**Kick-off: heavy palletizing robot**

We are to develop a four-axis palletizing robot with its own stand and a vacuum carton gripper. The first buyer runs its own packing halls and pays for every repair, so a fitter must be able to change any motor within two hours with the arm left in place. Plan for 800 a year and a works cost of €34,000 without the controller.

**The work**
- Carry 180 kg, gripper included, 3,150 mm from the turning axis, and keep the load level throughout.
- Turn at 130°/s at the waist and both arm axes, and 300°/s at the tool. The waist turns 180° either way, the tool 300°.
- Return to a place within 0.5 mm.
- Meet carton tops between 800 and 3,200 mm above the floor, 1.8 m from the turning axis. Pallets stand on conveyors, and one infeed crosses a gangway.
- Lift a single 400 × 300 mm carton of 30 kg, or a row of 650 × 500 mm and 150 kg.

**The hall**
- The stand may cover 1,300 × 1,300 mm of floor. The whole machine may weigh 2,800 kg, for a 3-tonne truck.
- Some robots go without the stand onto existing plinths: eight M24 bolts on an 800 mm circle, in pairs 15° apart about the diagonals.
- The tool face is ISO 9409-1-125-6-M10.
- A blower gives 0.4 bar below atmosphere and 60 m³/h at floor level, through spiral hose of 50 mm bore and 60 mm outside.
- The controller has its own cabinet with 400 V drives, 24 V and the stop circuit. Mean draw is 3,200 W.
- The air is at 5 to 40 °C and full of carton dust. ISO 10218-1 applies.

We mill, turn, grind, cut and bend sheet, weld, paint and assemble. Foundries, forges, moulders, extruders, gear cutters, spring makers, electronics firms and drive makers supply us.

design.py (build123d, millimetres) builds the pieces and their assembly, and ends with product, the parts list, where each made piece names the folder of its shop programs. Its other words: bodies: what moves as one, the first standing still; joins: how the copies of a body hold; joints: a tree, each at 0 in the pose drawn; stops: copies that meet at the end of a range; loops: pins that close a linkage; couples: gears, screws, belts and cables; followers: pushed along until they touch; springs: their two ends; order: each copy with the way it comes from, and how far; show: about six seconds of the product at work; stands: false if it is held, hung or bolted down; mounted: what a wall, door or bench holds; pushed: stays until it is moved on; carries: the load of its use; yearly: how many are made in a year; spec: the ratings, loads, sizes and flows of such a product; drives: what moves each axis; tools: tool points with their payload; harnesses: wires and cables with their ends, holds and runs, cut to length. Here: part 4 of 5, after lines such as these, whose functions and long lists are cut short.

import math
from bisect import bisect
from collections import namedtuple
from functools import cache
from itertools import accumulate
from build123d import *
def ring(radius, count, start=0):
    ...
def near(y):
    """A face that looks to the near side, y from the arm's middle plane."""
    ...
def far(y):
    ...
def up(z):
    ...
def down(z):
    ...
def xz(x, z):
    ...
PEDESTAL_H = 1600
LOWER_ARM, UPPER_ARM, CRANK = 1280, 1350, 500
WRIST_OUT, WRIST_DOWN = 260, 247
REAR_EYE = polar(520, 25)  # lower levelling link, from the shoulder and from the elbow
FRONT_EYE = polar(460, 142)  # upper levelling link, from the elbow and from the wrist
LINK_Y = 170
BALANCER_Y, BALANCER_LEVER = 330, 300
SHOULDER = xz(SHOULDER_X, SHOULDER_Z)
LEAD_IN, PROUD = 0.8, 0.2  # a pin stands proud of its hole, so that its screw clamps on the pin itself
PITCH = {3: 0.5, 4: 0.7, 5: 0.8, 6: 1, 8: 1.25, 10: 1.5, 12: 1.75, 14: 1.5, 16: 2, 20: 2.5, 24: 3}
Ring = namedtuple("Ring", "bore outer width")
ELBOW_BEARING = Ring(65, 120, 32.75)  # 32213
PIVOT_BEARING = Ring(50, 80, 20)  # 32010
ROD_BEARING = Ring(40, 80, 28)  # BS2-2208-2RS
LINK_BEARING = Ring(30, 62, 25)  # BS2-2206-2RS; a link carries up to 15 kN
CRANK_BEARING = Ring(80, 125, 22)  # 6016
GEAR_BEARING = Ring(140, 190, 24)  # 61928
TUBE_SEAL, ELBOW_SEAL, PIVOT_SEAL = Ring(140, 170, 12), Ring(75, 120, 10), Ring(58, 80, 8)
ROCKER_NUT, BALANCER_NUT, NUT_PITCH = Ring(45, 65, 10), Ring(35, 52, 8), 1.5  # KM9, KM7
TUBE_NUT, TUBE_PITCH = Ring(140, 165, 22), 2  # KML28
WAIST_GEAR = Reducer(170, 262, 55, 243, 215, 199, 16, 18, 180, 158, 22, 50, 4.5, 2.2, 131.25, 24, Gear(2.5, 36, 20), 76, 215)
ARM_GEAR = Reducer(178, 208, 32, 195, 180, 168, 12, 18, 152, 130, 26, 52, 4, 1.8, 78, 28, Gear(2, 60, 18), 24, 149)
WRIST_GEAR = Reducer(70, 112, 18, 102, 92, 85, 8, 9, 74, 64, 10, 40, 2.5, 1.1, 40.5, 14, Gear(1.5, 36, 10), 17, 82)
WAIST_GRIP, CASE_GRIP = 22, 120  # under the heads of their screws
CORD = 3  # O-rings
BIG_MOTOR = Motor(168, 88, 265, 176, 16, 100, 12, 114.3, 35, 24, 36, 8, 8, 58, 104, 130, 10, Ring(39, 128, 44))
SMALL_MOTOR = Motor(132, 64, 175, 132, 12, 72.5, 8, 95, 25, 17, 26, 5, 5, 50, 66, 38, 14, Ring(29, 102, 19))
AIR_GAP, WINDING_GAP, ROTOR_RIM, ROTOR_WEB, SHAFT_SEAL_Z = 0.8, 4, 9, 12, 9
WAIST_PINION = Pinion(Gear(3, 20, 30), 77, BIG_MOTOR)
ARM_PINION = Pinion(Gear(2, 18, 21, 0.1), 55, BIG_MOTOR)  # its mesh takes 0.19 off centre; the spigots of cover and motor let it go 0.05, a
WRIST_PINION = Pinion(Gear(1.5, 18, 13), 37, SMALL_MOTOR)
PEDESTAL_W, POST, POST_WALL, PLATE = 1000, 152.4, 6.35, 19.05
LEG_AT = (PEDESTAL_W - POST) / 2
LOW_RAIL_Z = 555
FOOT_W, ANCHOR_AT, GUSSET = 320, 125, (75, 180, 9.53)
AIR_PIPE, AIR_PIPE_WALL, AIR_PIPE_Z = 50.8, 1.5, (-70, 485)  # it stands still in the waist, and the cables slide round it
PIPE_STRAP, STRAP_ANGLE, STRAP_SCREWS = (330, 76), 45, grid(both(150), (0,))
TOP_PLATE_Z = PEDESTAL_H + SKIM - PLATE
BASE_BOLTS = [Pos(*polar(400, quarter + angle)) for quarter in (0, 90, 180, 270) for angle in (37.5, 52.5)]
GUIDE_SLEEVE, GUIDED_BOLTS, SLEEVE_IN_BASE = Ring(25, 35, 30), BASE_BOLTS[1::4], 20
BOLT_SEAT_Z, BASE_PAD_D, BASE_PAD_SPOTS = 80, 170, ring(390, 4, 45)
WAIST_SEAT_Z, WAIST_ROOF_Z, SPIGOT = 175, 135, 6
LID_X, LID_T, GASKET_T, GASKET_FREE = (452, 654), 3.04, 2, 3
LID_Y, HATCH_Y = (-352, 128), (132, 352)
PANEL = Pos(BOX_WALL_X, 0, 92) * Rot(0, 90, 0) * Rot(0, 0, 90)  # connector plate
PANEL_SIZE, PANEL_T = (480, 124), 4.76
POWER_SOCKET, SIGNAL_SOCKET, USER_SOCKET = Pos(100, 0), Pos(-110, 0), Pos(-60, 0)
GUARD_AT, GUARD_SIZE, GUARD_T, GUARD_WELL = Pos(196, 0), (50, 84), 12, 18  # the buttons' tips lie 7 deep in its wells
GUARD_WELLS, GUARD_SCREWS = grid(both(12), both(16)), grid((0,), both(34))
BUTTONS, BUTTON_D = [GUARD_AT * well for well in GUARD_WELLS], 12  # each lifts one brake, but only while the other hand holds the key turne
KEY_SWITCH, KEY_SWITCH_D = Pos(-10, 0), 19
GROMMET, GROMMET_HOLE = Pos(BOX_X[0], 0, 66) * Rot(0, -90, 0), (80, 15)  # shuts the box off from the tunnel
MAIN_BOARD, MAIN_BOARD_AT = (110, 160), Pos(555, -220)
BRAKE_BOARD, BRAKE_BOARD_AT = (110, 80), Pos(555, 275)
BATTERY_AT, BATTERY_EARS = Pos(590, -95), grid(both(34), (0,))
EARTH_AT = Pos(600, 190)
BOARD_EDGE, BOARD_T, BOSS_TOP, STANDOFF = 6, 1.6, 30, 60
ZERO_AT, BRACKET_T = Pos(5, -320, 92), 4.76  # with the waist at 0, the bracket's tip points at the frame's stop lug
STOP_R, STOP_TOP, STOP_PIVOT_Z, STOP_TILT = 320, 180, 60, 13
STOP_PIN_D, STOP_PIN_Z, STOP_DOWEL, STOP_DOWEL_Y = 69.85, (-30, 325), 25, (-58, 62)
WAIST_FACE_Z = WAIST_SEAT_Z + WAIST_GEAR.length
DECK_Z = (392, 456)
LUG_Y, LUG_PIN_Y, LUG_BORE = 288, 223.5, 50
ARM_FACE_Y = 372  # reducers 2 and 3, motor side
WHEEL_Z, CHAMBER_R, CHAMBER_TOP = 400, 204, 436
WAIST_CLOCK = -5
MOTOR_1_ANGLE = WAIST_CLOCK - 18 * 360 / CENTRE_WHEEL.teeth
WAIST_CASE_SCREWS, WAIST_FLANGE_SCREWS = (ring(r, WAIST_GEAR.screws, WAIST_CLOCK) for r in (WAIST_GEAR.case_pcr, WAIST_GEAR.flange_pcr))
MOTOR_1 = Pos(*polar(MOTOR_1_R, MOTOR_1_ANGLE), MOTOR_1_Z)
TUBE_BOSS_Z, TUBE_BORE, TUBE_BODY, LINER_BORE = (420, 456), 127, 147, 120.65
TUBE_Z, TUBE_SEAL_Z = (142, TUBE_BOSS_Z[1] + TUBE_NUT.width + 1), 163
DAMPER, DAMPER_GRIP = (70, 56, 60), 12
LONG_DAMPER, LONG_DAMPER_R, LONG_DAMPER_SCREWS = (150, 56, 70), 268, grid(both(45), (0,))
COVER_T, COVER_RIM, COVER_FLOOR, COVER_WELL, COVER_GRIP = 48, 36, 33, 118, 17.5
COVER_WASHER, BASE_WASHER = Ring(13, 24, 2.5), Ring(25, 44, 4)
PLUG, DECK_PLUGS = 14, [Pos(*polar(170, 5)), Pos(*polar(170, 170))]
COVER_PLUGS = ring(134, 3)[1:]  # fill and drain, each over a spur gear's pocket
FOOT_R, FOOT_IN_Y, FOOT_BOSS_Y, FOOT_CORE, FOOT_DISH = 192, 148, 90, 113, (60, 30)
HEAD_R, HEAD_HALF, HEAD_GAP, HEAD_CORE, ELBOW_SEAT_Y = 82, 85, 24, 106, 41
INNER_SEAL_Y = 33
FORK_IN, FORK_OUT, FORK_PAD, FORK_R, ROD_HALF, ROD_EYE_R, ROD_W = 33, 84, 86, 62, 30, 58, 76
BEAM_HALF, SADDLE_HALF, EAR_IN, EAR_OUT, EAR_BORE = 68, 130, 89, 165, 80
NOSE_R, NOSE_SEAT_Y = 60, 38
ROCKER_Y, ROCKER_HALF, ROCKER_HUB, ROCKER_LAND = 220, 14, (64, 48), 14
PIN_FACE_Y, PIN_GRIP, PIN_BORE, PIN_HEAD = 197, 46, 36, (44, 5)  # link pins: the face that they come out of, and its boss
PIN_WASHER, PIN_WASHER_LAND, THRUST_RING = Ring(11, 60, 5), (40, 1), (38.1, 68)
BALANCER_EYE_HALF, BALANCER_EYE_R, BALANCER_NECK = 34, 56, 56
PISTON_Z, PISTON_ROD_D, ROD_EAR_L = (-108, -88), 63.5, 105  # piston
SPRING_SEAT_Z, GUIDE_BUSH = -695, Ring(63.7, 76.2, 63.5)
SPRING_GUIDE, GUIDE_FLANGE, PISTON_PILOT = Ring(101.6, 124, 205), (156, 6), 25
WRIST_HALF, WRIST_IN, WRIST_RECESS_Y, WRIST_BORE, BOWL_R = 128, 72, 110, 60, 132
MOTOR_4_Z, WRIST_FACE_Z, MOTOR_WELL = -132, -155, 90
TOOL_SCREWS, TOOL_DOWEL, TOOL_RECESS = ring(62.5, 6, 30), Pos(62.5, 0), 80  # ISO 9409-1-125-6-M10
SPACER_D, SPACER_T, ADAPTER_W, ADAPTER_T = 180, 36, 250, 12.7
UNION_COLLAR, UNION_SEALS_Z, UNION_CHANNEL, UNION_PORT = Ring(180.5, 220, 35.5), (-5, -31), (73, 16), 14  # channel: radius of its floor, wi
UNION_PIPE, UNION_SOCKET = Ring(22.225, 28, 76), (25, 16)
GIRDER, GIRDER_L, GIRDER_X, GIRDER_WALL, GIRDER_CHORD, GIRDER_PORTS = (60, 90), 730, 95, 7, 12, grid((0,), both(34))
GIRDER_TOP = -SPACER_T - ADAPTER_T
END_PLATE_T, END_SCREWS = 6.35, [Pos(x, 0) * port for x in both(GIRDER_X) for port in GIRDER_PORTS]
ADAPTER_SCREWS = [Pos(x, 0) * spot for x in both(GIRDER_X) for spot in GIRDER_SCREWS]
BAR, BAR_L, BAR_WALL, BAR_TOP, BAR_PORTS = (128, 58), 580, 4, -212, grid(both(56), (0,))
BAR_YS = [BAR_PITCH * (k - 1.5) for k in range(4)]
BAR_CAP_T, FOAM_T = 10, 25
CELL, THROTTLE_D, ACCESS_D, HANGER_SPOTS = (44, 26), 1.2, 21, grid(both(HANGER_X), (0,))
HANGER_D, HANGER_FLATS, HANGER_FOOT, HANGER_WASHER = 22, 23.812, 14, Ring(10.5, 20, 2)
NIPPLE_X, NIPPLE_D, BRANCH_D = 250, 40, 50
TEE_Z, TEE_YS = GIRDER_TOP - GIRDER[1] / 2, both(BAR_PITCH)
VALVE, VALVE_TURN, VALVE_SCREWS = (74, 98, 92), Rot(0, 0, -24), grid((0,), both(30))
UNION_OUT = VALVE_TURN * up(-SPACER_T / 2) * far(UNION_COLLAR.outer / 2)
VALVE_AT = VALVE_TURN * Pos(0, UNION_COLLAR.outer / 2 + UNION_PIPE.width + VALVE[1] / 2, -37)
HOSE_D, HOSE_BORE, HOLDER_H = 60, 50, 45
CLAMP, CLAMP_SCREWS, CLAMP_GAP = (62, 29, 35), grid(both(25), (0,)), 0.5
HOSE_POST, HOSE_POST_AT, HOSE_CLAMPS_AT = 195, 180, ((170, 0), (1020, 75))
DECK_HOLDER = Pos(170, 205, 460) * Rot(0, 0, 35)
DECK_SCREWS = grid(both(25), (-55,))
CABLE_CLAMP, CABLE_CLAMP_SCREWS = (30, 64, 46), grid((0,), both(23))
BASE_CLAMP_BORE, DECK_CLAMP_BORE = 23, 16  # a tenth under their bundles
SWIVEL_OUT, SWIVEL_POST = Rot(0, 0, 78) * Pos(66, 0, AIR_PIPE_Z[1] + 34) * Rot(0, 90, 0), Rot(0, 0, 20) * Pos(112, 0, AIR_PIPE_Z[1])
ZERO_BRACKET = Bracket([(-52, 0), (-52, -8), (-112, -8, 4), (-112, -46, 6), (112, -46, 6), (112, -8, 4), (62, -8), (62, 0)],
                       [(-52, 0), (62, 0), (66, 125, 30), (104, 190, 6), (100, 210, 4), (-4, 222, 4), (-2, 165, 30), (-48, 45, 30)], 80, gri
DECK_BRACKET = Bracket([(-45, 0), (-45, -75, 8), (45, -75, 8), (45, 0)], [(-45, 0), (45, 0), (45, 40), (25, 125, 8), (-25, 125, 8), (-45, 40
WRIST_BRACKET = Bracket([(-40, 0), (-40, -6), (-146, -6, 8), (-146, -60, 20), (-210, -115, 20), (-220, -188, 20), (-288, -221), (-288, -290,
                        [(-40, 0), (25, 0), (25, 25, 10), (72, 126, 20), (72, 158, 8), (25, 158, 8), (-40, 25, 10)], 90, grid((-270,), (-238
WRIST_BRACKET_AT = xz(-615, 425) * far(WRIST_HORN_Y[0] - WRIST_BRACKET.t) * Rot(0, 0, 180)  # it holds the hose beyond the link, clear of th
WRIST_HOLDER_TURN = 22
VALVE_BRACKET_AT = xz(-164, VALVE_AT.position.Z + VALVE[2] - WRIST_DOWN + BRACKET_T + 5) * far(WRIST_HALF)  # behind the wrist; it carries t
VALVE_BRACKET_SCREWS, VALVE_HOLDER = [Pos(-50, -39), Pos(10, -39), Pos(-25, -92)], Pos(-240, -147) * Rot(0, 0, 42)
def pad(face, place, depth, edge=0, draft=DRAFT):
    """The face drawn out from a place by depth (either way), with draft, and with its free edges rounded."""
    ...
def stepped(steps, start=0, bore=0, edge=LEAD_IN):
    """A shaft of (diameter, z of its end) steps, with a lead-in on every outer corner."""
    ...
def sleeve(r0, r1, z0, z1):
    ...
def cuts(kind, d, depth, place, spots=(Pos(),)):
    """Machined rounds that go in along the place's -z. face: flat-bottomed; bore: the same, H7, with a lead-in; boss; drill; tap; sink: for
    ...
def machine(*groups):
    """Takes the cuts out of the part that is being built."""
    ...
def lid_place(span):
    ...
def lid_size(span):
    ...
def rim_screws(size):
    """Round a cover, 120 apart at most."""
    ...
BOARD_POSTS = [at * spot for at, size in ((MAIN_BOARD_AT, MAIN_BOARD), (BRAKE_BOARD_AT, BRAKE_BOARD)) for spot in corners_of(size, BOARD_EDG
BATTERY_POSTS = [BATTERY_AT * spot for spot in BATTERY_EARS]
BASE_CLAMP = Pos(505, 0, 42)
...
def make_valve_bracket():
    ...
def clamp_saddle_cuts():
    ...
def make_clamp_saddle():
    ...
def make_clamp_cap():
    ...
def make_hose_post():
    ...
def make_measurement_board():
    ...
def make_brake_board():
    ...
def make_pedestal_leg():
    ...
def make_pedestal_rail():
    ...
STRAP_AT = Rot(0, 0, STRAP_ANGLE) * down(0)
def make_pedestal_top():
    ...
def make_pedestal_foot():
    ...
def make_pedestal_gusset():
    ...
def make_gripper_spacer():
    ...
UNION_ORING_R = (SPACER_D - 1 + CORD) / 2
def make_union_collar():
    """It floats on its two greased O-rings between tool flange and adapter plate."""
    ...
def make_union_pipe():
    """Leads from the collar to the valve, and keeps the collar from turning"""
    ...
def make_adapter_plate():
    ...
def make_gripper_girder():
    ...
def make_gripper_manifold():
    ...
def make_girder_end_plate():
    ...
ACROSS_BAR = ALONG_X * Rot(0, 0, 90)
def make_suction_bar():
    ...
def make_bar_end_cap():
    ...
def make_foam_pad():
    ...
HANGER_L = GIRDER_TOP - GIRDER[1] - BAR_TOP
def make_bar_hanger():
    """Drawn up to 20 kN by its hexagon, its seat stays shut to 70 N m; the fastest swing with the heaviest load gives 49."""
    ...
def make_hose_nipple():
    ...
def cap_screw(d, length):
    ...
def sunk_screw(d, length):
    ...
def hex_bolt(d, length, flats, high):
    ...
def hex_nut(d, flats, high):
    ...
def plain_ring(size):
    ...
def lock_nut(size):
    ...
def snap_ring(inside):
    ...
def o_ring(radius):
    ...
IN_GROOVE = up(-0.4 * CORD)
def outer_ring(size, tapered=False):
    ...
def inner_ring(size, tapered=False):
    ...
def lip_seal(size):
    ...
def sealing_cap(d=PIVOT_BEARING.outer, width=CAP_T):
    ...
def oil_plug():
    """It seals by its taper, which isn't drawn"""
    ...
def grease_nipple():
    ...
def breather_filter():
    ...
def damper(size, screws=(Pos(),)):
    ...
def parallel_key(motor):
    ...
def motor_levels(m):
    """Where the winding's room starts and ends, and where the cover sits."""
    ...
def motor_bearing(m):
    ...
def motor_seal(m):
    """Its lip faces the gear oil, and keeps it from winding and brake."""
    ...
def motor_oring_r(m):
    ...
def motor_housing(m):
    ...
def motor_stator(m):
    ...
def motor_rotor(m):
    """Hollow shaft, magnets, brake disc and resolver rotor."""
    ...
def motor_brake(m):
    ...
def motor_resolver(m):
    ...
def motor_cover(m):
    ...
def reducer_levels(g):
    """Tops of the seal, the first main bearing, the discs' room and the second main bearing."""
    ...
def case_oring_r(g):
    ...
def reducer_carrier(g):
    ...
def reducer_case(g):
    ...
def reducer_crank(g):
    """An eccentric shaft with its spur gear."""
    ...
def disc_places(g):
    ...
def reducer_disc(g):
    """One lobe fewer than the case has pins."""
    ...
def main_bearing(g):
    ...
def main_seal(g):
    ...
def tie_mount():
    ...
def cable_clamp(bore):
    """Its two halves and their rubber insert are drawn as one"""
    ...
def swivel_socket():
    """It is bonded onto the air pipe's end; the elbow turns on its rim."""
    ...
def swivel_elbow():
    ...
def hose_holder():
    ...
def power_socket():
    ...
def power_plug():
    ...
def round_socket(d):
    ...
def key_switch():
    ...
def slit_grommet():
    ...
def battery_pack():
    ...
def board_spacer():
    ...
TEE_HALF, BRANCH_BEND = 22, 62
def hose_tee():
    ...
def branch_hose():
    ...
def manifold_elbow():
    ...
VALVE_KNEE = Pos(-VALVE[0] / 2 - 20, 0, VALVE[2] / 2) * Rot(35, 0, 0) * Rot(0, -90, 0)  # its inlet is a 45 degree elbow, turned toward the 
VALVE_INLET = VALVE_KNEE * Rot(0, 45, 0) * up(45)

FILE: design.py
def vacuum_valve():
    outlet = VALVE_AT.inverse() * UNION_OUT * up(UNION_PIPE.width) * down(0)
    with BuildPart() as valve:
        add([pad(panel(VALVE, 8), Pos(), VALVE[2], 5, draft=0), VALVE_KNEE * sleeve(0, HOSE_BORE / 2, -25, 0)])
        with Locations(VALVE_KNEE):
            Sphere(HOSE_BORE / 2 + 3)
        add(VALVE_INLET * sleeve(0, HOSE_BORE / 2, -40, 0))
        machine(cuts("face", 42, 52, VALVE_INLET), cuts("face", 38, 72, VALVE_KNEE), cuts("face", 22, 60, outlet), cuts("face", *UNION_SOCKET, outlet), cuts("face", 26, 36, up(VALVE[2] / 2)),
                cuts("face", 8, 12.5, up(VALVE[2]), VALVE_SCREWS))
    return valve.part


CUFF_L = 25


def hose_cuff():
    return stepped([(HOSE_D, 0), (HOSE_D + 8, CUFF_L)], -20, HOSE_BORE)


# ================================================================ Places
TOP = up(PEDESTAL_H)
AXIS_2 = TOP * SHOULDER
ELBOW = AXIS_2 * up(LOWER_ARM)
WRIST = ELBOW * Pos(-UPPER_ARM, 0)
FLANGE = WRIST * AXIS_4 * up(-WRIST_DOWN)
SIDES = (near, far)
QUARTERS = [Rot(0, 0, angle) for angle in (0, 90, 180, 270)]

REDUCER_1 = TOP * up(WAIST_FACE_Z) * Rot(0, 0, WAIST_CLOCK)
ARM_REDUCERS = [AXIS_2 * side(ARM_FACE_Y) for side in SIDES]
REDUCER_4 = WRIST * AXIS_4 * up(WRIST_FACE_Z)
REDUCERS = [(REDUCER_1, WAIST_GEAR), *((place, ARM_GEAR) for place in ARM_REDUCERS), (REDUCER_4, WRIST_GEAR)]
BIG_MOTORS = [TOP * MOTOR_1 * Rot(0, 0, -90), *(place * up(COVER_FLOOR) * Rot(0, 0, turn) for place, turn in zip(ARM_REDUCERS, (-90, 90)))]
MOTOR_4 = WRIST * AXIS_4 * up(MOTOR_4_Z) * Rot(0, 0, -90)
ROTORS = [TOP * MOTOR_1 * Rot(0, 0, MOTOR_1_ANGLE + 180 / WAIST_PINION.gear.teeth), *(place * up(COVER_FLOOR) for place in ARM_REDUCERS), WRIST * AXIS_4 * up(MOTOR_4_Z)]

ROD_EYES = [at * xz(CRANK, 0) for at in (AXIS_2, ELBOW)]
LOWER_LINK, UPPER_LINK = AXIS_2 * xz(*REAR_EYE), ELBOW * xz(*FRONT_EYE)
LINK_PIVOTS = [LOWER_LINK, ELBOW * xz(*REAR_EYE), UPPER_LINK, WRIST * xz(*FRONT_EYE)]
# Each eye's shoulder lies toward the root of its pin, so that it can't slip off its bearing.
LINK_EYES = [at * Pos(0, LINK_Y) * Rot(*turn, 0) for at, turn in zip(LINK_PIVOTS, ((0, -90), (0, 90), (0, 180), (180, 0)))]
LINK_PINS = [*(at * near(-PIN_FACE_Y) for at in LINK_PIVOTS[:3]), WRIST * WRIST_PIN]
PIN_WASHERS = [pin * up(LINK_SEAT[1]) for pin in LINK_PINS]
PIN_COVERS = [*(at * near(FORK_PAD + PROUD) for at in ROD_EYES), TOP * BALANCER_PIN * far(-LUG_PIN_Y)]
ROCKER = ELBOW * Pos(0, ROCKER_Y)
DAMPERS = [*(TOP * at for at in FRAME_DAMPERS), *(AXIS_2 * at for at in FOLD_DAMPERS)]
LONG_DAMPERS = [TOP * at for at in LONG_DAMPER_SEATS]
# The lips of the pivots' outer seals face outward: they keep dirt out, and lift to let spent grease go when a nipple is fed.
ELBOW_SEALS = [ELBOW * side(HEAD_HALF - ELBOW_SEAL.width) for side in SIDES]
PIVOT_SEALS = [at * side(y - PIVOT_SEAL.width) for at, y, sides in ((ELBOW, INNER_SEAL_Y, SIDES), (ROCKER, ROCKER_HUB[1], [near]), (WRIST, BEAM_HALF, SIDES)) for side in sides]
BALANCER = ELBOW * Pos(0, -BALANCER_Y)
BALANCER_EYES = [BALANCER, TOP * BALANCER_PIN * Pos(0, -BALANCER_Y)]

LINK_CLAMPS = [*(LOWER_LINK * Pos(0, LINK_Y, z) * Rot(0, 0, turn) * ALONG_X * Rot(0, 0, 90) for z, turn in HOSE_CLAMPS_AT), UPPER_LINK * Pos(-HOSE_POST_AT, LINK_Y) * Rot(0, 0, 90)]
BRACKET_SEATS = [at * leg_place(size) * size.leg_holes[0] for at, size in ((TOP * DECK_HOLDER, DECK_BRACKET), (WRIST * WRIST_BRACKET_AT, WRIST_BRACKET))]
HOLDERS = [BRACKET_SEATS[0] * down(0), *(clamp * up(CLAMP[1] + post) * Rot(0, 0, 90) for clamp, post in zip(LINK_CLAMPS, (0, 0, HOSE_POST))),
           BRACKET_SEATS[1] * down(0) * Rot(0, 0, -WRIST_HOLDER_TURN), WRIST * VALVE_BRACKET_AT * VALVE_HOLDER * up(BRACKET_T)]
MOUNTS = [*(TOP * at for at in FRAME_MOUNTS), *(AXIS_2 * at for at in ARM_MOUNTS), *(ELBOW * at for at in BEAM_MOUNTS), *(WRIST * at for at in WRIST_MOUNTS)]
CABLE_CLAMPS = [TOP * at for at in (BASE_CLAMP, *DECK_CABLE_CLAMPS)]
CUFFS = [FLANGE * VALVE_AT * VALVE_INLET, TOP * SWIVEL_OUT, TOP * down(AIR_PIPE_Z[0])]

LIDS = [(TOP * lid_place(span), lid_size(span)) for span in (LID_Y, HATCH_Y)]
PANEL_FACE = TOP * PANEL * up(GASKET_T + PANEL_T)
BRAKE_BOARD_Z = BOSS_TOP + STANDOFF
BARS = [FLANGE * Pos(0, y, BAR_TOP) for y in BAR_YS]
BAR_ENDS = [bar * up(-BAR[1] / 2) * turn * ACROSS_BAR * up(BAR_L / 2) for bar in BARS for turn in QUARTERS[::2]]
HANGERS = [bar * spot for bar in BARS for spot in HANGER_SPOTS]
GIRDER_ENDS = [FLANGE * up(TEE_Z) * side(GIRDER_L / 2) for side in SIDES]
NIPPLES = [bar * Pos(NIPPLE_X, 0) * Rot(0, 0, 180 * (k % 2)) for k, bar in enumerate(BARS)]
TEES = [FLANGE * Pos(NIPPLE_X, y, TEE_Z) for y in TEE_YS]


def each(shape, places, spots=(Pos(),)):
    return [place * spot * shape for place in places for spot in spots]


if __name__ == "__main__":
    assembly = Compound(children=[
        # pedestal
        *each(make_pedestal_foot(), QUARTERS, [Pos(LEG_AT, LEG_AT)]),  # Pedestal foot
        *each(make_pedestal_leg(), QUARTERS, [Pos(LEG_AT, LEG_AT)]),  # Pedestal leg
        *each(make_pedestal_gusset(), QUARTERS, [Pos(LEG_AT, LEG_AT, PLATE) * turn * Pos(POST / 2, 0) * near(-GUSSET[2] / 2) for turn in QUARTERS[:2]]),  # Pedestal gusset
        *each(make_pedestal_rail(), [up(LOW_RAIL_Z), up(TOP_PLATE_Z - POST / 2)], [turn * Pos(0, LEG_AT) * ALONG_X for turn in QUARTERS]),  # Pedestal rail
        up(TOP_PLATE_Z) * make_pedestal_top(),  # Pedestal top-1
        # base
        TOP * make_base(),  # Base-1
        *each(make_guide_sleeve(), [TOP * up(-0.5)], GUIDED_BOLTS),  # Guide sleeve
        *each(plain_ring(BASE_WASHER), [TOP * up(BOLT_SEAT_Z), up(TOP_PLATE_Z - BASE_WASHER.width)], BASE_BOLTS),  # Base washer
        *each(hex_bolt(24, 130, 36, 15), [TOP * up(BOLT_SEAT_Z + BASE_WASHER.width)], BASE_BOLTS),  # Base bolt
        *each(hex_nut(24, 36, 21.5), [up(TOP_PLATE_Z - BASE_WASHER.width - 21.5)], BASE_BOLTS),  # Base nut
        LIDS[0][0] * make_lid_gasket(),  # Lid gasket-1
        LIDS[1][0] * make_hatch_gasket(),  # Hatch gasket-1
        LIDS[0][0] * up(GASKET_T) * make_base_lid(),  # Base lid-1
        LIDS[1][0] * up(GASKET_T) * make_brake_hatch(),  # Brake hatch-1
        *each(cap_screw(6, 12), [lid * up(GASKET_T + LID_T) * spot for lid, size in LIDS for spot in rim_screws(size)]),  # Lid screw
        TOP * PANEL * make_panel_gasket(),  # Panel gasket-1
        TOP * PANEL * up(GASKET_T) * make_connector_plate(),  # Connector plate-1
        *each(cap_screw(6, 16), [PANEL_FACE], rim_screws(PANEL_SIZE)),  # Panel screw
        PANEL_FACE * POWER_SOCKET * power_socket(),  # Power socket-1
        *each(cap_screw(4, 8), [PANEL_FACE * POWER_SOCKET * up(4)], HAN_SCREWS),  # Socket screw
        PANEL_FACE * POWER_SOCKET * up(28) * power_plug(),  # Power plug-1
        PANEL_FACE * SIGNAL_SOCKET * round_socket(20),  # Signal socket-1
        PANEL_FACE * SIGNAL_SOCKET * up(-PANEL_T - 4) * hex_nut(20, 24, 4),  # Signal socket nut-1
        PANEL_FACE * USER_SOCKET * round_socket(16),  # User socket-1
        PANEL_FACE * USER_SOCKET * up(-PANEL_T - 4) * hex_nut(16, 19, 4),  # User socket nut-1
        *each(stepped([(BUTTON_D, 0), (17, 2), (10, 5)], -18, edge=0.4), [PANEL_FACE], BUTTONS),  # Release button
        *each(hex_nut(BUTTON_D, 14, 2.5), [PANEL_FACE * up(-PANEL_T - 2.5)], BUTTONS),  # Button nut
        PANEL_FACE * GUARD_AT * make_button_guard(),  # Button guard-1
        *each(cap_screw(4, 16), [PANEL_FACE * GUARD_AT * up(GUARD_T)], GUARD_SCREWS),  # Guard screw
        PANEL_FACE * KEY_SWITCH * key_switch(),  # Key switch-1
        PANEL_FACE * KEY_SWITCH * up(-PANEL_T - 3) * hex_nut(KEY_SWITCH_D, 22, 3),  # Key switch nut-1
        TOP * GROMMET * slit_grommet(),  # Cable grommet-1
        TOP * MAIN_BOARD_AT * up(BOSS_TOP) * make_measurement_board(),  # Measurement board-1
        TOP * BRAKE_BOARD_AT * up(BRAKE_BOARD_Z) * make_brake_board(),  # Brake board-1
        *each(board_spacer(), [TOP * up(BOSS_TOP)], BOARD_POSTS[4:]),  # Board spacer
        TOP * BATTERY_AT * up(BOSS_TOP) * battery_pack(),  # Backup battery-1
        *each(cap_screw(3, 8), [TOP * up(BOSS_TOP + BOARD_T)], BOARD_POSTS[:4]),  # Board screw
        *each(cap_screw(3, 8), [TOP * up(BRAKE_BOARD_Z + BOARD_T)], BOARD_POSTS[4:]),  # Board screw
        *each(cap_screw(3, 8), [TOP * up(BOSS_TOP + 3)], BATTERY_POSTS),  # Board screw
        TOP * EARTH_AT * up(BOSS_TOP) * cap_screw(6, 10),  # Earth screw-1
        TOP * ZERO_AT * make_zero_bracket(),  # Zero bracket-1
        *each(cap_screw(8, 16), [TOP * ZERO_AT * up(BRACKET_T)], ZERO_BRACKET.foot_holes),  # Bracket screw
        TOP * STOP_PIVOT * Rot(0, STOP_TILT, 0) * make_stop_pin(),  # Stop pin-1
        TOP * STOP_PIVOT * far(STOP_DOWEL_Y[0]) * make_stop_dowel(),  # Stop dowel-1
        # axis 1
        TOP * up(TUBE_SEAL_Z - TUBE_SEAL.width) * lip_seal(TUBE_SEAL),  # Tube seal-1
        REDUCER_1 * reducer_case(WAIST_GEAR),  # Waist reducer case-1
        REDUCER_1 * reducer_carrier(WAIST_GEAR),  # Waist reducer carrier-1
        *each(reducer_crank(WAIST_GEAR), [REDUCER_1], ring(WAIST_GEAR.crank_r, 3)),  # Waist reducer eccentric
        *each(reducer_disc(WAIST_GEAR), [REDUCER_1], disc_places(WAIST_GEAR)),  # Waist reducer disc
        *each(plain_ring(main_bearing(WAIST_GEAR)), [REDUCER_1], [down(z) for z in reducer_levels(WAIST_GEAR)[1::2]]),  # Waist reducer bearing
        REDUCER_1 * down(reducer_levels(WAIST_GEAR)[0]) * lip_seal(main_seal(WAIST_GEAR)),  # Waist reducer seal-1
        REDUCER_1 * IN_GROOVE * o_ring(WAIST_GEAR.oring_r),  # Waist carrier O-ring-1
        REDUCER_1 * down(-WAIST_GEAR.length) * IN_GROOVE * o_ring(case_oring_r(WAIST_GEAR)),  # Waist case O-ring-1
        *each(cap_screw(16, 70), [TOP * spot * down(WAIST_ROOF_Z) for spot in WAIST_CASE_SCREWS]),  # Waist case screw
        *each(cap_screw(16, 45), [TOP * spot * down(WAIST_FACE_Z - WAIST_GRIP) for spot in WAIST_FLANGE_SCREWS]),  # Waist flange screw
        TOP * make_frame(),  # Frame-1
        TOP * make_cable_tube(),  # Cable tube-1
        TOP * make_tube_liner(),  # Tube liner-1
        TOP * up(TUBE_BOSS_Z[1]) * lock_nut(TUBE_NUT),  # Tube nut-1
        TOP * up(WHEEL_Z) * Rot(0, 0, WAIST_CLOCK) * make_centre_gear(),  # Centre gear-1
        TOP * up(GEAR_BEARING_Z) * outer_ring(GEAR_BEARING),  # Gear bearing outer-1
        TOP * up(GEAR_BEARING_Z) * inner_ring(GEAR_BEARING),  # Gear bearing inner-1
        TOP * up(GEAR_BEARING_Z + GEAR_BEARING.width) * snap_ring(GEAR_BEARING.outer / 2 + SNAP_GROOVE[0] - SNAP[0]),  # Gear snap ring-1
        TOP * up(TUBE_ORING_Z) * o_ring(TUBE_ORING_R),  # Tube O-ring-1
        *each(oil_plug(), [TOP * up(DECK_Z[1] - 2)], DECK_PLUGS),  # Oil plug
        # motors of axes 1 to 3
        *each(motor_housing(BIG_MOTOR), BIG_MOTORS),  # Main motor housing
        *each(motor_stator(BIG_MOTOR), BIG_MOTORS),  # Main motor stator
        *each(motor_rotor(BIG_MOTOR), ROTORS[:3]),  # Main motor rotor
        *each(plain_ring(motor_bearing(BIG_MOTOR)), BIG_MOTORS, [down(motor_levels(BIG_MOTOR)[0]), up(motor_levels(BIG_MOTOR)[1])]),  # Main motor bearing
        *each(lip_seal(motor_seal(BIG_MOTOR)), BIG_MOTORS, [down(SHAFT_SEAL_Z)]),  # Main motor seal
        *each(motor_brake(BIG_MOTOR), BIG_MOTORS),  # Main motor brake
        *each(motor_resolver(BIG_MOTOR), BIG_MOTORS),  # Main motor resolver
        *each(motor_cover(BIG_MOTOR), BIG_MOTORS),  # Main motor cover
        *each(o_ring(motor_oring_r(BIG_MOTOR)), BIG_MOTORS, [down(0) * IN_GROOVE]),  # Main motor O-ring
        ROTORS[0] * make_waist_pinion(),  # Waist pinion-1
        *each(make_arm_pinion(), ROTORS[1:3]),  # Arm pinion
        *each(parallel_key(BIG_MOTOR), ROTORS[:3], [key_place(BIG_MOTOR)]),  # Main motor key
        ROTORS[0] * down(-WAIST_PINION.reach) * cap_screw(8, 130),  # Waist pinion screw-1
        *each(cap_screw(8, 110), ROTORS[1:3], [down(-ARM_PINION.reach)]),  # Arm pinion screw
        # axes 2 and 3
        *each(reducer_case(ARM_GEAR), ARM_REDUCERS),  # Arm reducer case

        *each(reducer_carrier(ARM_GEAR), ARM_REDUCERS),  # Arm reducer carrier
        *each(reducer_crank(ARM_GEAR), ARM_REDUCERS, ring(ARM_GEAR.crank_r, 3)),  # Arm reducer eccentric
        *each(reducer_disc(ARM_GEAR), ARM_REDUCERS, disc_places(ARM_GEAR)),  # Arm reducer disc
        *each(plain_ring(main_bearing(ARM_GEAR)), ARM_REDUCERS, [down(z) for z in reducer_levels(ARM_GEAR)[1::2]]),  # Arm reducer bearing
        *each(lip_seal(main_seal(ARM_GEAR)), ARM_REDUCERS, [down(reducer_levels(ARM_GEAR)[0])]),  # Arm reducer seal
        *each(o_ring(ARM_GEAR.oring_r), ARM_REDUCERS, [IN_GROOVE]),  # Arm carrier O-ring
        *each(o_ring(case_oring_r(ARM_GEAR)), ARM_REDUCERS, [down(-ARM_GEAR.length) * IN_GROOVE]),  # Arm case O-ring
        *each(cap_screw(12, 140), [at * up(CASE_GRIP - ARM_GEAR.length) for at in ARM_REDUCERS], ring(ARM_GEAR.case_pcr, ARM_GEAR.screws)),  # Arm case screw
        *each(make_gear_cover(), ARM_REDUCERS),  # Gear cover
        *each(plain_ring(COVER_WASHER), [at * up(COVER_GRIP) for at in ARM_REDUCERS], ring(ARM_GEAR.flange_pcr, ARM_GEAR.screws)),  # Cover washer
        *each(cap_screw(12, 70), [at * up(COVER_GRIP + COVER_WASHER.width) for at in ARM_REDUCERS], ring(ARM_GEAR.flange_pcr, ARM_GEAR.screws)),  # Cover screw
        *each(oil_plug(), [at * up(COVER_T) for at in ARM_REDUCERS], COVER_PLUGS),  # Oil plug
        *each(cap_screw(12, 35), [at * up(BIG_MOTOR.flange_t) for at in BIG_MOTORS], ring(BIG_MOTOR.pcr, 4, 45)),  # Main motor screw
        *each(damper(DAMPER), DAMPERS),  # Damper
        *each(damper(LONG_DAMPER, LONG_DAMPER_SCREWS), LONG_DAMPERS),  # Long damper
        *each(cap_screw(8, 25), [*DAMPERS, *(seat * spot for seat in LONG_DAMPERS for spot in LONG_DAMPER_SCREWS)], [up(DAMPER_GRIP)]),  # Damper screw
        AXIS_2 * make_lower_arm(),  # Lower arm-1
        AXIS_2 * make_crank(),  # Crank-1
        AXIS_2 * CORE_PLUG.place * sealing_cap(CORE_PLUG.d, CORE_PLUG.depth),  # Core plug-1
        AXIS_2 * near(FOOT_BOSS_Y) * outer_ring(CRANK_BEARING),  # Crank bearing outer-1
        AXIS_2 * near(FOOT_BOSS_Y) * inner_ring(CRANK_BEARING),  # Crank bearing inner-1
        # parallel rod
        ROD_EYES[0] * make_parallel_rod(),  # Parallel rod-1
        *each(outer_ring(ROD_BEARING), ROD_EYES + BALANCER_EYES, [near(-ROD_BEARING.width / 2)]),  # Eye bearing outer
        *each(inner_ring(ROD_BEARING), ROD_EYES + BALANCER_EYES, [near(-ROD_BEARING.width / 2)]),  # Eye bearing inner
        *each(make_rod_spacer(), ROD_EYES, [near(0), far(0)]),  # Rod spacer
        *each(make_rod_pin(), ROD_EYES, [far(0)]),  # Rod pin
        *each(make_pin_cover(), PIN_COVERS),  # Pin cover
        *each(hex_bolt(10, 25, 16, 6.4), PIN_COVERS, [up(4)]),  # Pin cover screw
        # elbow
        ELBOW * make_upper_arm(),  # Upper arm-1
        *each(outer_ring(ELBOW_BEARING, True), [ELBOW * side(ELBOW_SEAT_Y) for side in SIDES]),  # Elbow bearing outer
        *each(inner_ring(ELBOW_BEARING, True), [ELBOW * side(ELBOW_SEAT_Y) for side in SIDES]),  # Elbow bearing inner
        *each(lip_seal(ELBOW_SEAL), ELBOW_SEALS),  # Elbow seal
        *each(lip_seal(PIVOT_SEAL), PIVOT_SEALS),  # Pivot seal
        *each(grease_nipple(), [*(AXIS_2 * at for at in ELBOW_NIPPLES), ROCKER * ROCKER_NIPPLE, ELBOW * NOSE_NIPPLE, BALANCER * SHELL_NIPPLE]),  # Grease nipple
        ELBOW * near(0) * make_near_journal(),  # Near journal-1
        ELBOW * far(0) * make_far_journal(),  # Far journal-1
        ELBOW * far(-JOURNAL_TIP_Y) * make_elbow_spacer(),  # Elbow spacer-1
        ELBOW * near(-JOURNAL_TIP_Y) * plain_ring(Ring(22, 32, SHIM_T)),  # Elbow shim-1
        ELBOW * far(TIE_SEAT_Y) * cap_screw(20, 160),  # Elbow tie screw-1
        # levelling linkage
        ROCKER * make_rocker(),  # Rocker-1
        *each(outer_ring(PIVOT_BEARING, True), [at * side(y) for at, y in ((ROCKER, ROCKER_LAND), (WRIST, NOSE_SEAT_Y)) for side in SIDES]),  # Pivot bearing outer
        *each(inner_ring(PIVOT_BEARING, True), [at * side(y) for at, y in ((ROCKER, ROCKER_LAND), (WRIST, NOSE_SEAT_Y)) for side in SIDES]),  # Pivot bearing inner
        ELBOW * far(ROCKER_SPAN[1]) * lock_nut(ROCKER_NUT),  # Rocker nut-1
        *each(make_link_eye(), LINK_EYES),  # Link eye
        LOWER_LINK * Pos(0, LINK_Y) * make_lower_link_tube(),  # Lower link tube-1
        UPPER_LINK * Pos(0, LINK_Y) * Rot(0, -90, 0) * make_upper_link_tube(),  # Upper link tube-1
        *each(outer_ring(LINK_BEARING), LINK_PINS, [up(LINK_SEAT[0])]),  # Link bearing outer
        *each(inner_ring(LINK_BEARING), LINK_PINS, [up(LINK_SEAT[0])]),  # Link bearing inner
        *each(make_link_pin(), LINK_PINS),  # Link pin
        *each(make_thrust_ring(), LINK_PINS),  # Thrust ring
        *each(make_pin_washer(), PIN_WASHERS),  # Pin washer
        *each(cap_screw(10, 25), PIN_WASHERS, [up(PIN_WASHER.width)]),  # Link screw
        # balancer
        BALANCER * make_balancer_head(),  # Balancer head-1
        BALANCER * make_balancer_shell(),  # Balancer shell-1
        BALANCER * make_balancer_bottom(),  # Balancer bottom-1
        *each(sunk_screw(8, 25), [BALANCER], BOTTOM_SCREWS),  # Bottom screw
        BALANCER * BREATHER * breather_filter(),  # Breather filter-1
        BALANCER * up(SPRING_SEAT_Z) * make_spring_guide(),  # Spring guide-1
        BALANCER * make_rod_guard(),  # Rod guard-1
        BALANCER * up(BOTTOM_Z) * plain_ring(GUIDE_BUSH),  # Guide bush-1
        BALANCER * up(SPRING_SEAT_Z) * make_outer_spring(),  # Outer spring-1
        BALANCER * up(SPRING_SEAT_Z + GUIDE_FLANGE[1]) * make_inner_spring(),  # Inner spring-1
        BALANCER * make_piston(),  # Piston-1
        BALANCER * make_piston_sleeve(),  # Piston sleeve-1
        BALANCER * make_piston_rod(),  # Piston rod-1
        BALANCER * up(PISTON_Z[1]) * hex_bolt(24, 60, 36, 15),  # Piston bolt-1
        BALANCER * up(ROD_END_Z + 42) * sleeve(0, 12, -80, 0),  # Ear stud-1
        BALANCER_EYES[1] * make_rod_ear(),  # Rod ear-1
        TOP * BALANCER_PIN * near(0) * make_balancer_pin(),  # Balancer pin-1
        *each(lock_nut(BALANCER_NUT), BALANCER_EYES, [near(ROD_BEARING.width / 2)]),  # Balancer nut
        *each(sealing_cap(), [*(at * near(BALANCER_EYE_HALF) for at in BALANCER_EYES), ROCKER * far(ROCKER_HUB[1]), *(WRIST * side(WRIST_HALF) for side in SIDES)]),  # Sealing cap
        # wrist
        WRIST * make_wrist_housing(),  # Wrist housing-1
        WRIST * near(0) * make_nose_spacer(),  # Nose spacer-1
        WRIST * far(0) * make_wrist_journal(),  # Wrist journal-1
        WRIST * far(0) * make_wrist_spacer(),  # Wrist spacer-1
        WRIST * far(WRIST_NUT_Y) * lock_nut(ROCKER_NUT),  # Wrist tie nut-1
        REDUCER_4 * reducer_case(WRIST_GEAR),  # Wrist reducer case-1
        REDUCER_4 * reducer_carrier(WRIST_GEAR),  # Wrist reducer carrier-1
        *each(reducer_crank(WRIST_GEAR), [REDUCER_4], ring(WRIST_GEAR.crank_r, 3)),  # Wrist reducer eccentric
        *each(reducer_disc(WRIST_GEAR), [REDUCER_4], disc_places(WRIST_GEAR)),  # Wrist reducer disc
        *each(plain_ring(main_bearing(WRIST_GEAR)), [REDUCER_4], [down(z) for z in reducer_levels(WRIST_GEAR)[1::2]]),  # Wrist reducer bearing
        REDUCER_4 * down(reducer_levels(WRIST_GEAR)[0]) * lip_seal(main_seal(WRIST_GEAR)),  # Wrist reducer seal-1
        REDUCER_4 * IN_GROOVE * o_ring(WRIST_GEAR.oring_r),  # Wrist carrier O-ring-1
        REDUCER_4 * down(-WRIST_GEAR.length) * IN_GROOVE * o_ring(case_oring_r(WRIST_GEAR)),  # Wrist case O-ring-1
        *each(cap_screw(8, 30), [REDUCER_4 * down(-WRIST_GEAR.flange_t)], ring(WRIST_GEAR.flange_pcr, WRIST_GEAR.screws)),  # Wrist flange screw
        FLANGE * make_tool_flange(),  # Tool flange-1
        *each(cap_screw(8, 25), [FLANGE * down(9)], ring(WRIST_GEAR.case_pcr, WRIST_GEAR.screws)),  # Wrist case screw
        *each(oil_plug(), [FLANGE * down(6) * Pos(-24, 0), TOP * WAIST_DRAIN, WRIST * WRIST_FILL]),  # Oil plug
        MOTOR_4 * motor_housing(SMALL_MOTOR),  # Wrist motor housing-1
        MOTOR_4 * motor_stator(SMALL_MOTOR),  # Wrist motor stator-1
        ROTORS[3] * motor_rotor(SMALL_MOTOR),  # Wrist motor rotor-1
        *each(plain_ring(motor_bearing(SMALL_MOTOR)), [MOTOR_4], [down(motor_levels(SMALL_MOTOR)[0]), up(motor_levels(SMALL_MOTOR)[1])]),  # Wrist motor bearing
        MOTOR_4 * down(SHAFT_SEAL_Z) * lip_seal(motor_seal(SMALL_MOTOR)),  # Wrist motor seal-1
        MOTOR_4 * motor_brake(SMALL_MOTOR),  # Wrist motor brake-1
        MOTOR_4 * motor_resolver(SMALL_MOTOR),  # Wrist motor resolver-1
        MOTOR_4 * motor_cover(SMALL_MOTOR),  # Wrist motor cover-1
        MOTOR_4 * down(0) * IN_GROOVE * o_ring(motor_oring_r(SMALL_MOTOR)),  # Wrist motor O-ring-1
        ROTORS[3] * make_wrist_pinion(),  # Wrist pinion-1
        ROTORS[3] * key_place(SMALL_MOTOR) * parallel_key(SMALL_MOTOR),  # Wrist motor key-1
        ROTORS[3] * down(-WRIST_PINION.reach) * cap_screw(5, 80),  # Wrist pinion screw-1
        *each(cap_screw(8, 25), [MOTOR_4 * up(SMALL_MOTOR.flange_t)], ring(SMALL_MOTOR.pcr, 4, 45)),  # Wrist motor screw
        # hose and cable fittings
        *each(tie_mount(), MOUNTS),  # Tie mount
        CABLE_CLAMPS[0] * cable_clamp(BASE_CLAMP_BORE),  # Base cable clamp-1
        *each(cable_clamp(DECK_CLAMP_BORE), CABLE_CLAMPS[1:]),  # Deck cable clamp
        *each(cap_screw(6, 55), [clamp * up(CABLE_CLAMP[2]) for clamp in CABLE_CLAMPS], CABLE_CLAMP_SCREWS),  # Cable clamp screw
        TOP * make_air_pipe(),  # Air pipe-1
        up(TOP_PLATE_Z) * STRAP_AT * make_pipe_strap(),  # Pipe strap-1
        TOP * swivel_socket(),  # Swivel socket-1
        TOP * swivel_elbow(),  # Swivel elbow-1
        *each(cap_screw(8, 16), [*(up(TOP_PLATE_Z) * STRAP_AT * spot for spot in STRAP_SCREWS), TOP * SWIVEL_POST], [up(BRACKET_T)]),  # Pipe screw
        TOP * DECK_HOLDER * make_deck_bracket(),  # Deck bracket-1
        WRIST * WRIST_BRACKET_AT * make_wrist_bracket(),  # Wrist bracket-1
        *each(cap_screw(8, 16), [TOP * DECK_HOLDER * up(BRACKET_T)], DECK_SCREWS),  # Bracket screw
        BRACKET_SEATS[0] * up(BRACKET_T) * cap_screw(8, 16),  # Bracket screw
        *each(cap_screw(8, 20), [*(WRIST * WRIST_BRACKET_AT * hole * down(0) for hole in WRIST_BRACKET.foot_holes), BRACKET_SEATS[1] * up(WRIST_BRACKET.t)]),  # Wrist bracket screw
        *each(make_clamp_saddle(), LINK_CLAMPS),  # Clamp saddle
        *each(make_clamp_cap(), LINK_CLAMPS, [down(0)]),  # Clamp cap
        *each(cap_screw(6, 40), [clamp * down(-CLAMP[1]) for clamp in LINK_CLAMPS], CLAMP_SCREWS),  # Clamp screw
        LINK_CLAMPS[2] * up(CLAMP[1]) * make_hose_post(),  # Hose post-1
        *each(sleeve(0, 4, -20, 0), [*(clamp * up(CLAMP[1]) for clamp in LINK_CLAMPS), HOLDERS[3]], [up(11)]),  # Holder stud
        *each(hose_holder(), HOLDERS),  # Hose holder
        # gripper
        FLANGE * make_gripper_spacer(),  # Gripper spacer-1
        FLANGE * make_union_collar(),  # Union collar-1
        *each(o_ring(UNION_ORING_R), [FLANGE * up(z) for z in UNION_SEALS_Z]),  # Union O-ring
        FLANGE * UNION_OUT * make_union_pipe(),  # Union pipe-1
        FLANGE * manifold_elbow(),  # Manifold elbow-1
        FLANGE * TOOL_DOWEL * up(-14) * sleeve(0, 5, 0, 24),  # Tool dowel-1
        FLANGE * up(GIRDER_TOP) * make_adapter_plate(),  # Adapter plate-1
        *each(cap_screw(10, 60), [FLANGE * down(GIRDER_TOP)], TOOL_SCREWS),  # Tool screw
        FLANGE * Pos(-GIRDER_X, 0, TEE_Z) * Rot(0, 0, 180) * make_gripper_girder(),  # Gripper girder-1
        FLANGE * Pos(GIRDER_X, 0, TEE_Z) * make_gripper_manifold(),  # Gripper manifold-1
        *each(sunk_screw(8, 25), [FLANGE * up(-SPACER_T)], ADAPTER_SCREWS),  # Adapter screw
        *each(make_girder_end_plate(), GIRDER_ENDS),  # Girder end plate
        *each(cap_screw(6, 20), [end * up(END_PLATE_T) for end in GIRDER_ENDS], END_SCREWS),  # End plate screw
        *each(make_bar_hanger(), HANGERS),  # Bar hanger
        *each(sleeve(0, 6, -32, 0), HANGERS, [up(HANGER_L + GIRDER_CHORD)]),  # Hanger stud
        *each(plain_ring(HANGER_WASHER), HANGERS, [down(-BAR_WALL)]),  # Hanger washer
        *each(cap_screw(10, 25), HANGERS, [down(-BAR_WALL - HANGER_WASHER.width)]),  # Hanger screw
        *each(make_suction_bar(), BARS, [up(-BAR[1] / 2)]),  # Suction bar
        *each(stepped([(ACCESS_D + 4, 0), (ACCESS_D + 0.6, BAR_WALL)], -3, THROTTLE_D, 0.4), HANGERS, [up(-BAR[1])]),  # Throttle plug
        *each(make_bar_end_cap(), BAR_ENDS),  # Bar end cap
        *each(cap_screw(5, 20), [end * up(BAR_CAP_T) for end in BAR_ENDS], BAR_PORTS),  # End cap screw
        *each(make_foam_pad(), BARS, [up(-BAR[1] - FOAM_T)]),  # Foam pad
        *each(make_hose_nipple(), NIPPLES),  # Hose nipple
        *each(branch_hose(), NIPPLES),  # Branch hose
        *each(hose_tee(), TEES),  # Hose tee
        *each(plain_ring(Ring(BRANCH_D, BRANCH_D + 1.6, 9)), [*(at * up(12) for at in NIPPLES), *(tee * side(TEE_HALF + 5) for tee in TEES for side in SIDES)]),  # Hose clip
        FLANGE * VALVE_AT * vacuum_valve(),  # Vacuum valve-1
        *each(hose_cuff(), CUFFS),  # Hose cuff
        *each(plain_ring(Ring(HOSE_D, HOSE_D + 1.6, 9)), CUFFS, [up(-15)]),  # Cuff clip
        WRIST * VALVE_BRACKET_AT * make_valve_bracket(),  # Valve bracket-1
        *each(cap_screw(8, 16), [FLANGE * VALVE_AT * up(VALVE[2] + BRACKET_T)], VALVE_SCREWS),  # Valve screw
        *each(cap_screw(8, 16), [WRIST * VALVE_BRACKET_AT], [*(spot * up(BRACKET_T) for spot in VALVE_BRACKET_SCREWS), VALVE_HOLDER * down(0)]),  # Valve bracket screw
    ])


# ================================================================ Product
def at(place, x=0, y=0, z=0):
    return [round(v, 3) for v in (place * Pos(x, y, z)).position]


def way(place, x=0, y=0, z=1):
    return [round(v, 6) for v in (place * Pos(x, y, z)).position - place.position]


def copies(name, first, last=None):
    """Name-1 to Name-first, or Name-first to Name-last."""
    return [f"{name}-{k}" for k in (range(1, first + 1) if last is None else range(first, last + 1))]


def nth(name, k, count=1):
    """The copies of the k-th set, counted from 0."""
    return copies(name, k * count + 1, (k + 1) * count)


def thread(male, d, place, length, pitch=None):
    return {"male": male, "d": d, "pitch": pitch or PITCH[d], "from": at(place), "to": at(place, z=-length)}


ORANGE, GREY, ZINC, BLACKENED, ALUMINIUM = "#d9602c paint", "#8f9492 paint", "zinc steel", "blackened steel", "aluminium"
MADE = [  # material, finish, pieces
    ("ductile iron", ORANGE, ["Base", "Frame", "Lower arm", "Crank", "Parallel rod", "Upper arm", "Rocker", "Wrist housing", "Rod ear", "Gear cover"]),
    ("cast steel", ORANGE, ["Link eye", "Balancer head", "Balancer bottom"]),
    ("structural steel S355", ORANGE, ["Lower link tube", "Upper link tube", "Balancer shell", "Rod guard"]),
    ("mild steel S235", GREY, ["Pedestal foot", "Pedestal leg", "Pedestal gusset", "Pedestal rail", "Pedestal top", "Zero bracket"]),
    ("mild steel S235", ZINC, ["Deck bracket", "Wrist bracket", "Valve bracket", "Connector plate", "Base lid", "Brake hatch"]),
    ("structural steel S355", BLACKENED, ["Stop pin"]),
    ("stainless steel 304", "stainless steel", ["Air pipe", "Pipe strap"]),
    ("alloy steel 42CrMo4", BLACKENED, ["Far journal", "Wrist journal", "Stop dowel"]),
    ("alloy steel 42CrMo4", ORANGE, ["Near journal", "Balancer pin", "Rod pin", "Link pin"]),
    ("case-hardening steel 16MnCr5", "steel", ["Waist pinion", "Arm pinion", "Wrist pinion"]),
    ("alloy steel 42CrMo4", "steel", ["Centre gear"]),
    ("steel C45", BLACKENED, ["Tool flange", "Rod spacer", "Nose spacer", "Elbow spacer", "Wrist spacer", "Cable tube", "Guide sleeve"]),
    ("cast iron", "steel", ["Piston"]),
    ("steel C45", ORANGE, ["Pin cover", "Pin washer"]),
    ("hardened shaft steel", "steel", ["Piston rod"]),
    ("spring steel", "steel", ["Outer spring", "Inner spring"]),
    ("aluminium 6061-T6", ALUMINIUM, ["Clamp saddle", "Clamp cap", "Hose post", "Girder end plate", "Bar hanger", "Hose nipple", "Union pipe"]),
    ("aluminium 6061-T6", "black anodised aluminium", ["Gripper spacer", "Adapter plate"]),
    ("aluminium 6063-T6", ALUMINIUM, ["Gripper girder", "Gripper manifold", "Suction bar"]),
    ("acetal (POM)", "#4c8a3c plastic", ["Bar end cap"]),
    ("acetal (POM)", "black plastic", ["Tube liner", "Thrust ring", "Piston sleeve", "Spring guide", "Union collar", "Button guard"]),
    ("foam", "black foam", ["Foam pad", "Lid gasket", "Hatch gasket", "Panel gasket"]),  # closed cells
    ("FR4", "green plastic", ["Measurement board", "Brake board"])]
pieces = {name: {"folder": name.lower().replace(" ", "_"), "material": material, "finish": finish} for material, finish, names in MADE for name in names}

# Screws of drives and pivots are class 12.9, the others 8.8; washers under class 12.9 are hardened to 300 HV; every screw and stud is set with thread locker.
pieces |= {name: {"bought": size} for name, size in {
    "Base washer": "ISO7089 M24", "Base nut": "ISO4032 M24", "Lid screw": "ISO4762 M6x12", "Panel screw": "ISO4762 M6x16", "Socket screw": "ISO4762 M4x8",
    "Board screw": "ISO4762 M3x8", "Earth screw": "ISO4762 M6x10", "Bracket screw": "ISO4762 M8x16", "Guard screw": "ISO4762 M4x16", "Damper screw": "ISO4762 M8x25",
    "Waist case screw": "ISO4762 M16x70", "Waist pinion screw": "ISO4762 M8x130", "Arm pinion screw": "ISO4762 M8x110", "Wrist pinion screw": "ISO4762 M5x80",
    "Arm case screw": "ISO4762 M12x140", "Elbow tie screw": "ISO4762 M20x160", "Piston bolt": "ISO4017 M24x60",
    "Ear stud": "ROD M24x80", "Hanger washer": "ISO7089 M10", "Wrist flange screw": "ISO4762 M8x30",
    "Wrist case screw": "ISO4762 M8x25", "Wrist motor screw": "ISO4762 M8x25", "Clamp screw": "ISO4762 M6x40", "Holder stud": "ROD M8x20", "Hanger stud": "ROD M12x32",
    "Tool dowel": "ISO2338 10x24", "Tool screw": "ISO4762 M10x60", "End plate screw": "ISO4762 M6x20",
    "Wrist bracket screw": "ISO4762 M8x20", "Hanger screw": "ISO4762 M10x25", "End cap screw": "ISO4762 M5x20", "Valve screw": "ISO4762 M8x16",
    "Valve bracket screw": "ISO4762 M8x16", "Pipe screw": "ISO4762 M8x16", "Cable clamp screw": "ISO4762 M6x55"}.items()}
pieces |= {name: {"bought": size, "finish": finish} for name, size, finish in [
    ("Base bolt", "ISO4017 M24x130", BLACKENED), ("Pin cover screw", "ISO4017 M10x25", BLACKENED), ("Main motor screw", "ISO4762 M12x35", BLACKENED),
    ("Adapter screw", "ISO10642 M8x25", BLACKENED), ("Bottom screw", "ISO10642 M8x25", ORANGE),
    ("Waist flange screw", "ISO4762 M16x45", ORANGE), ("Cover screw", "ISO4762 M12x70", ORANGE), ("Cover washer", "ISO7089 M12", ORANGE), ("Link screw", "ISO4762 M10x25", ORANGE)]}
pieces |= {f"{name} O-ring": {"bought": f"ORING {2 * r - CORD:g}x{CORD}", "material": "rubber NBR"} for name, r in [
    *((f"{axis} carrier", g.oring_r) for axis, g in (("Waist", WAIST_GEAR), ("Arm", ARM_GEAR), ("Wrist", WRIST_GEAR))),
    *((f"{axis} case", case_oring_r(g)) for axis, g in (("Waist", WAIST_GEAR), ("Arm", ARM_GEAR), ("Wrist", WRIST_GEAR))),
    ("Main motor", motor_oring_r(BIG_MOTOR)), ("Wrist motor", motor_oring_r(SMALL_MOTOR)), ("Tube", TUBE_ORING_R), ("Union", UNION_ORING_R)]}
pieces["Clamp saddle"]["threads"] = [thread(False, cut.d, cut.place, cut.depth) for cut in clamp_saddle_cuts()]
pieces["Hose post"]["threads"] = [thread(False, 8, end, 14) for end in (down(0), up(HOSE_POST))]


def buy(name, sold_as, material, finish, grams, *threads, **more):
    pieces[name] = {"bought": sold_as, "material": material, "finish": finish, "grams": grams, **({"threads": list(threads)} if threads else {}), **more}


MOTOR_PARTS = [("housing", 1, "aluminium", ORANGE), ("stator", 1, "copper", "copper"), ("rotor", 1, "steel", "steel"), ("bearing", 2, "steel", "steel"),
               ("brake", 1, "steel", BLACKENED), ("resolver", 1, "steel", "brass"), ("cover", 1, "aluminium", ORANGE), ("seal", 1, "rubber FKM", "black rubber")]
for unit, sold_as, weights in [("Main motor", "AC servo motor 400 V 5.5 kW at 3000 rpm, 35 N m and 23 A at standstill, 100 N m peak, 4000 rpm at most, with 24 V 60 N m brake, resolver and shaft seal", (4600, 9900, 5200, 110, 3700, 250, 900, 12)),
                               ("Wrist motor", "AC servo motor 400 V 1.5 kW, 6 N m rated, 18 peak, 4000 rpm, with 24 V 12 N m brake, resolver and shaft seal", (1500, 2200, 1300, 70, 900, 250, 450, 9))]:
    for (part, _, material, finish), grams in zip(MOTOR_PARTS, weights):
        buy(f"{unit} {part}", sold_as, material, finish, grams)
for unit, m in (("Main motor", BIG_MOTOR), ("Wrist motor", SMALL_MOTOR)):
    pieces[f"{unit} rotor"]["threads"] = [thread(False, m.centre_screw, down(m.shank_l + 2), 22)]

REDUCER_PARTS = [("case", 1, "steel"), ("carrier", 1, "steel"), ("eccentric", 3, "hardened steel"), ("disc", 2, "hardened steel"), ("bearing", 2, "hardened steel"), ("seal", 1, "rubber FKM")]

for unit, g, sold_as, coat, weights in [
        ("Waist reducer", WAIST_GEAR, "hollow cycloidal reducer 4900 N m with main bearings and lip seal", ORANGE, (42000, 87000, 1800, 9500, 3200, 250)),
        ("Arm reducer", ARM_GEAR, "cycloidal reducer 6800 N m with main bearings and lip seal", "steel", (30000, 48000, 2900, 13000, 3100, 200)),
        ("Wrist reducer", WRIST_GEAR, "cycloidal reducer 780 N m with main bearings and lip seal", BLACKENED, (3600, 6000, 310, 700, 270, 30))]:
    for (part, _, material), finish, grams in zip(REDUCER_PARTS, (coat, coat, "steel", "steel", "steel", "black rubber"), weights):
        buy(f"{unit} {part}", sold_as, material, finish, grams)
    if g is not ARM_GEAR:
        pieces[f"{unit} case"]["threads"] = [thread(False, g.screw, down(-g.length) * spot, 2.25 * g.screw) for spot in ring(g.case_pcr, g.screws)]

for name, sold_as, grams in [("Gear", "ball bearing 61928 C3", 1600), ("Crank", "ball bearing 6016-2RS C3", 880), ("Eye", "sealed spherical roller bearing BS2-2208-2RS", 570),
                             ("Elbow", "tapered roller bearing 32213", 1500), ("Pivot", "tapered roller bearing 32010", 370), ("Link", "sealed spherical roller bearing BS2-2206-2RS", 340)]:
    for part in ("outer", "inner"):
        buy(f"{name} bearing {part}", sold_as, "bearing steel", "steel", grams / 2)
for name in ("Rocker nut", "Wrist tie nut"):
    buy(name, "self-locking bearing nut KM9 M45x1.5", "steel", "steel", 120, thread(False, ROCKER_NUT.bore, down(0), ROCKER_NUT.width, NUT_PITCH))
buy("Tube nut", "bearing nut KML28 M140x2", "steel", ORANGE, 950, thread(False, TUBE_NUT.bore, down(0), TUBE_NUT.width, TUBE_PITCH))
buy("Balancer nut", "self-locking bearing nut KM7 M35x1.5", "steel", "steel", 65, thread(False, BALANCER_NUT.bore, down(0), BALANCER_NUT.width, NUT_PITCH))
buy("Main motor key", "parallel key DIN 6885 A 8x7x25", "steel", "steel", 10)
buy("Wrist motor key", "parallel key DIN 6885 A 5x5x18", "steel", "steel", 3)
for name, size, rubber, grams in (("Tube seal", TUBE_SEAL, "FKM", 130), ("Elbow seal", ELBOW_SEAL, "NBR", 90), ("Pivot seal", PIVOT_SEAL, "NBR", 28)):
    buy(name, "lip seal {}x{}x{}".format(*size), f"rubber {rubber}", "black rubber", grams)
buy("Grease nipple", "grease nipple DIN 71412 A M6", "steel", ZINC, 3, thread(True, 6, Pos(), 5.5))
buy("Sealing cap", "sealing end cap 80x6", "rubber NBR", ORANGE, 45)
buy("Core plug", "sealing end cap 170x12", "rubber NBR", "black rubber", 210)
buy("Guide bush", "bronze bush 63.7 x 76.2 x 63.5 with graphite plugs", "bronze", "bronze", 750)
buy("Gear snap ring", "snap ring for a 190 bore, 2.5 x 4", "spring steel", "steel", 45, flexible=True)
buy("Elbow shim", "shim ring DIN 988 22x32, chosen to set the preload", "steel", "steel", 2)
buy("Throttle plug", f"push-in plug for a {ACCESS_D} hole, with a {THROTTLE_D} bore", "rubber NBR", "black rubber", 3)
buy("Cable grommet", "slit grommet for an 80 hole and two bundles, taped up to 25", "rubber NBR", "black rubber", 90)
for name, size, grams in (("Damper", DAMPER, 380), ("Long damper", LONG_DAMPER, 930)):
    buy(name, "polyurethane buffer {}x{}x{}, 95 Shore A, on a bonded steel plate".format(*size), "TPU", "black rubber", grams)
buy("Breather filter", "breather M14x1.5 with a sintered bronze filter", "brass", "brass", 20, thread(True, PLUG, Pos(), 9))
buy("Base cable clamp", "two-part cable clamp with a rubber insert, for 24 to 27", "PP", "black plastic", 60)
buy("Deck cable clamp", "two-part cable clamp with a rubber insert, for 17 to 20", "PP", "black plastic", 65)
for part, grams in (("socket", 45), ("elbow", 420)):
    buy(f"Swivel {part}", "sealed swivel elbow DN50 for vacuum, with push-on socket and torque lug", "aluminium", ALUMINIUM, grams)
buy("Oil plug", "taper screw plug DIN 906 M14x1.5 with sealant", "steel", ORANGE, 9, thread(True, PLUG, Pos(), 10))
buy("Tie mount", "screw-in cable tie mount M6", "PA6", "black plastic", 6, thread(True, 6, Pos(), 9))
buy("Hose holder", "hose holder 60", "aluminium", ALUMINIUM, 230, thread(False, 8, down(0), 12.5))
for name, grams in (("Power socket", 420), ("Power plug", 560)):
    buy(name, "heavy-duty connector set size 24 B with latches and screen clamps, four 4-pole crimp modules 830 V 40 A and one 6-pole 16 A", "aluminium", "dark grey paint", grams)
for name, sold_as, d, grams in (("Signal socket", "M23 panel socket, 12 pins", 20, 45), ("User socket", "M12 panel feed-through, 4 pins", 16, 20)):
    buy(name, sold_as, "brass", "nickel", grams, thread(True, d, Pos(), 16, 1.5))
    buy(f"{name} nut", f"panel nut M{d}x1.5", "brass", "nickel", d - 13.5, thread(False, d, down(0), 4, 1.5))
buy("Release button", "sealed push button 12 mm, momentary, 36 V 2 A", "brass", "nickel", 9, thread(True, BUTTON_D, Pos(), 18, 0.75))
buy("Button nut", "panel nut M12x0.75", "brass", "nickel", 1, thread(False, BUTTON_D, down(0), 2.5, 0.75))
buy("Key switch", "sealed key switch 19 mm, sprung back to off, 36 V 5 A", "brass", "nickel", 45, thread(True, KEY_SWITCH_D, Pos(), 18, 1))
buy("Key switch nut", "panel nut M19x1", "brass", "nickel", 3, thread(False, KEY_SWITCH_D, down(0), 3, 1))
buy("Backup battery", "lithium battery pack 7.2 V, not rechargeable, with fuse", "ABS", "blue plastic", 90)
buy("Board spacer", f"hexagon spacer M3x{STANDOFF}", "brass", "brass", 12, thread(True, 3, Pos(), 6), thread(False, 3, up(STANDOFF), 9))
buy("Branch hose", "spiral suction hose 40 bore", "TPU", "#e4d6bc plastic", 70)
buy("Hose tee", "hose tee 40", "PVC", "#e4d6bc plastic", 90)
buy("Manifold elbow", "pipe bend 40, 90 degrees", "PVC", "dark grey plastic", 55)
buy("Hose clip", "hose clip 50", "stainless steel", "stainless steel", 12)
buy("Cuff clip", "hose clip 60", "stainless steel", "stainless steel", 14)
buy("Hose cuff", "swivel cuff for a spiral suction hose of 50 bore", "TPU", "#e4d6bc plastic", 70)
buy("Vacuum valve", "vacuum valve DN25 24 V 12 W with vacuum switch, hose elbow and push-in outlet", "aluminium", "#dcd8cc paint", 1400, *(thread(False, 8, up(VALVE[2]) * spot, 12.5) for spot in VALVE_SCREWS))

UP, DOWN, NEAR, FAR, FRONT, REAR = [0, 0, 1], [0, 0, -1], [0, -1, 0], [0, 1, 0], [-1, 0, 0], [1, 0, 0]
Drive = namedtuple("Drive", "joint host driven reducer r motor m pinion screw")  # r, m: which set of that reducer and motor
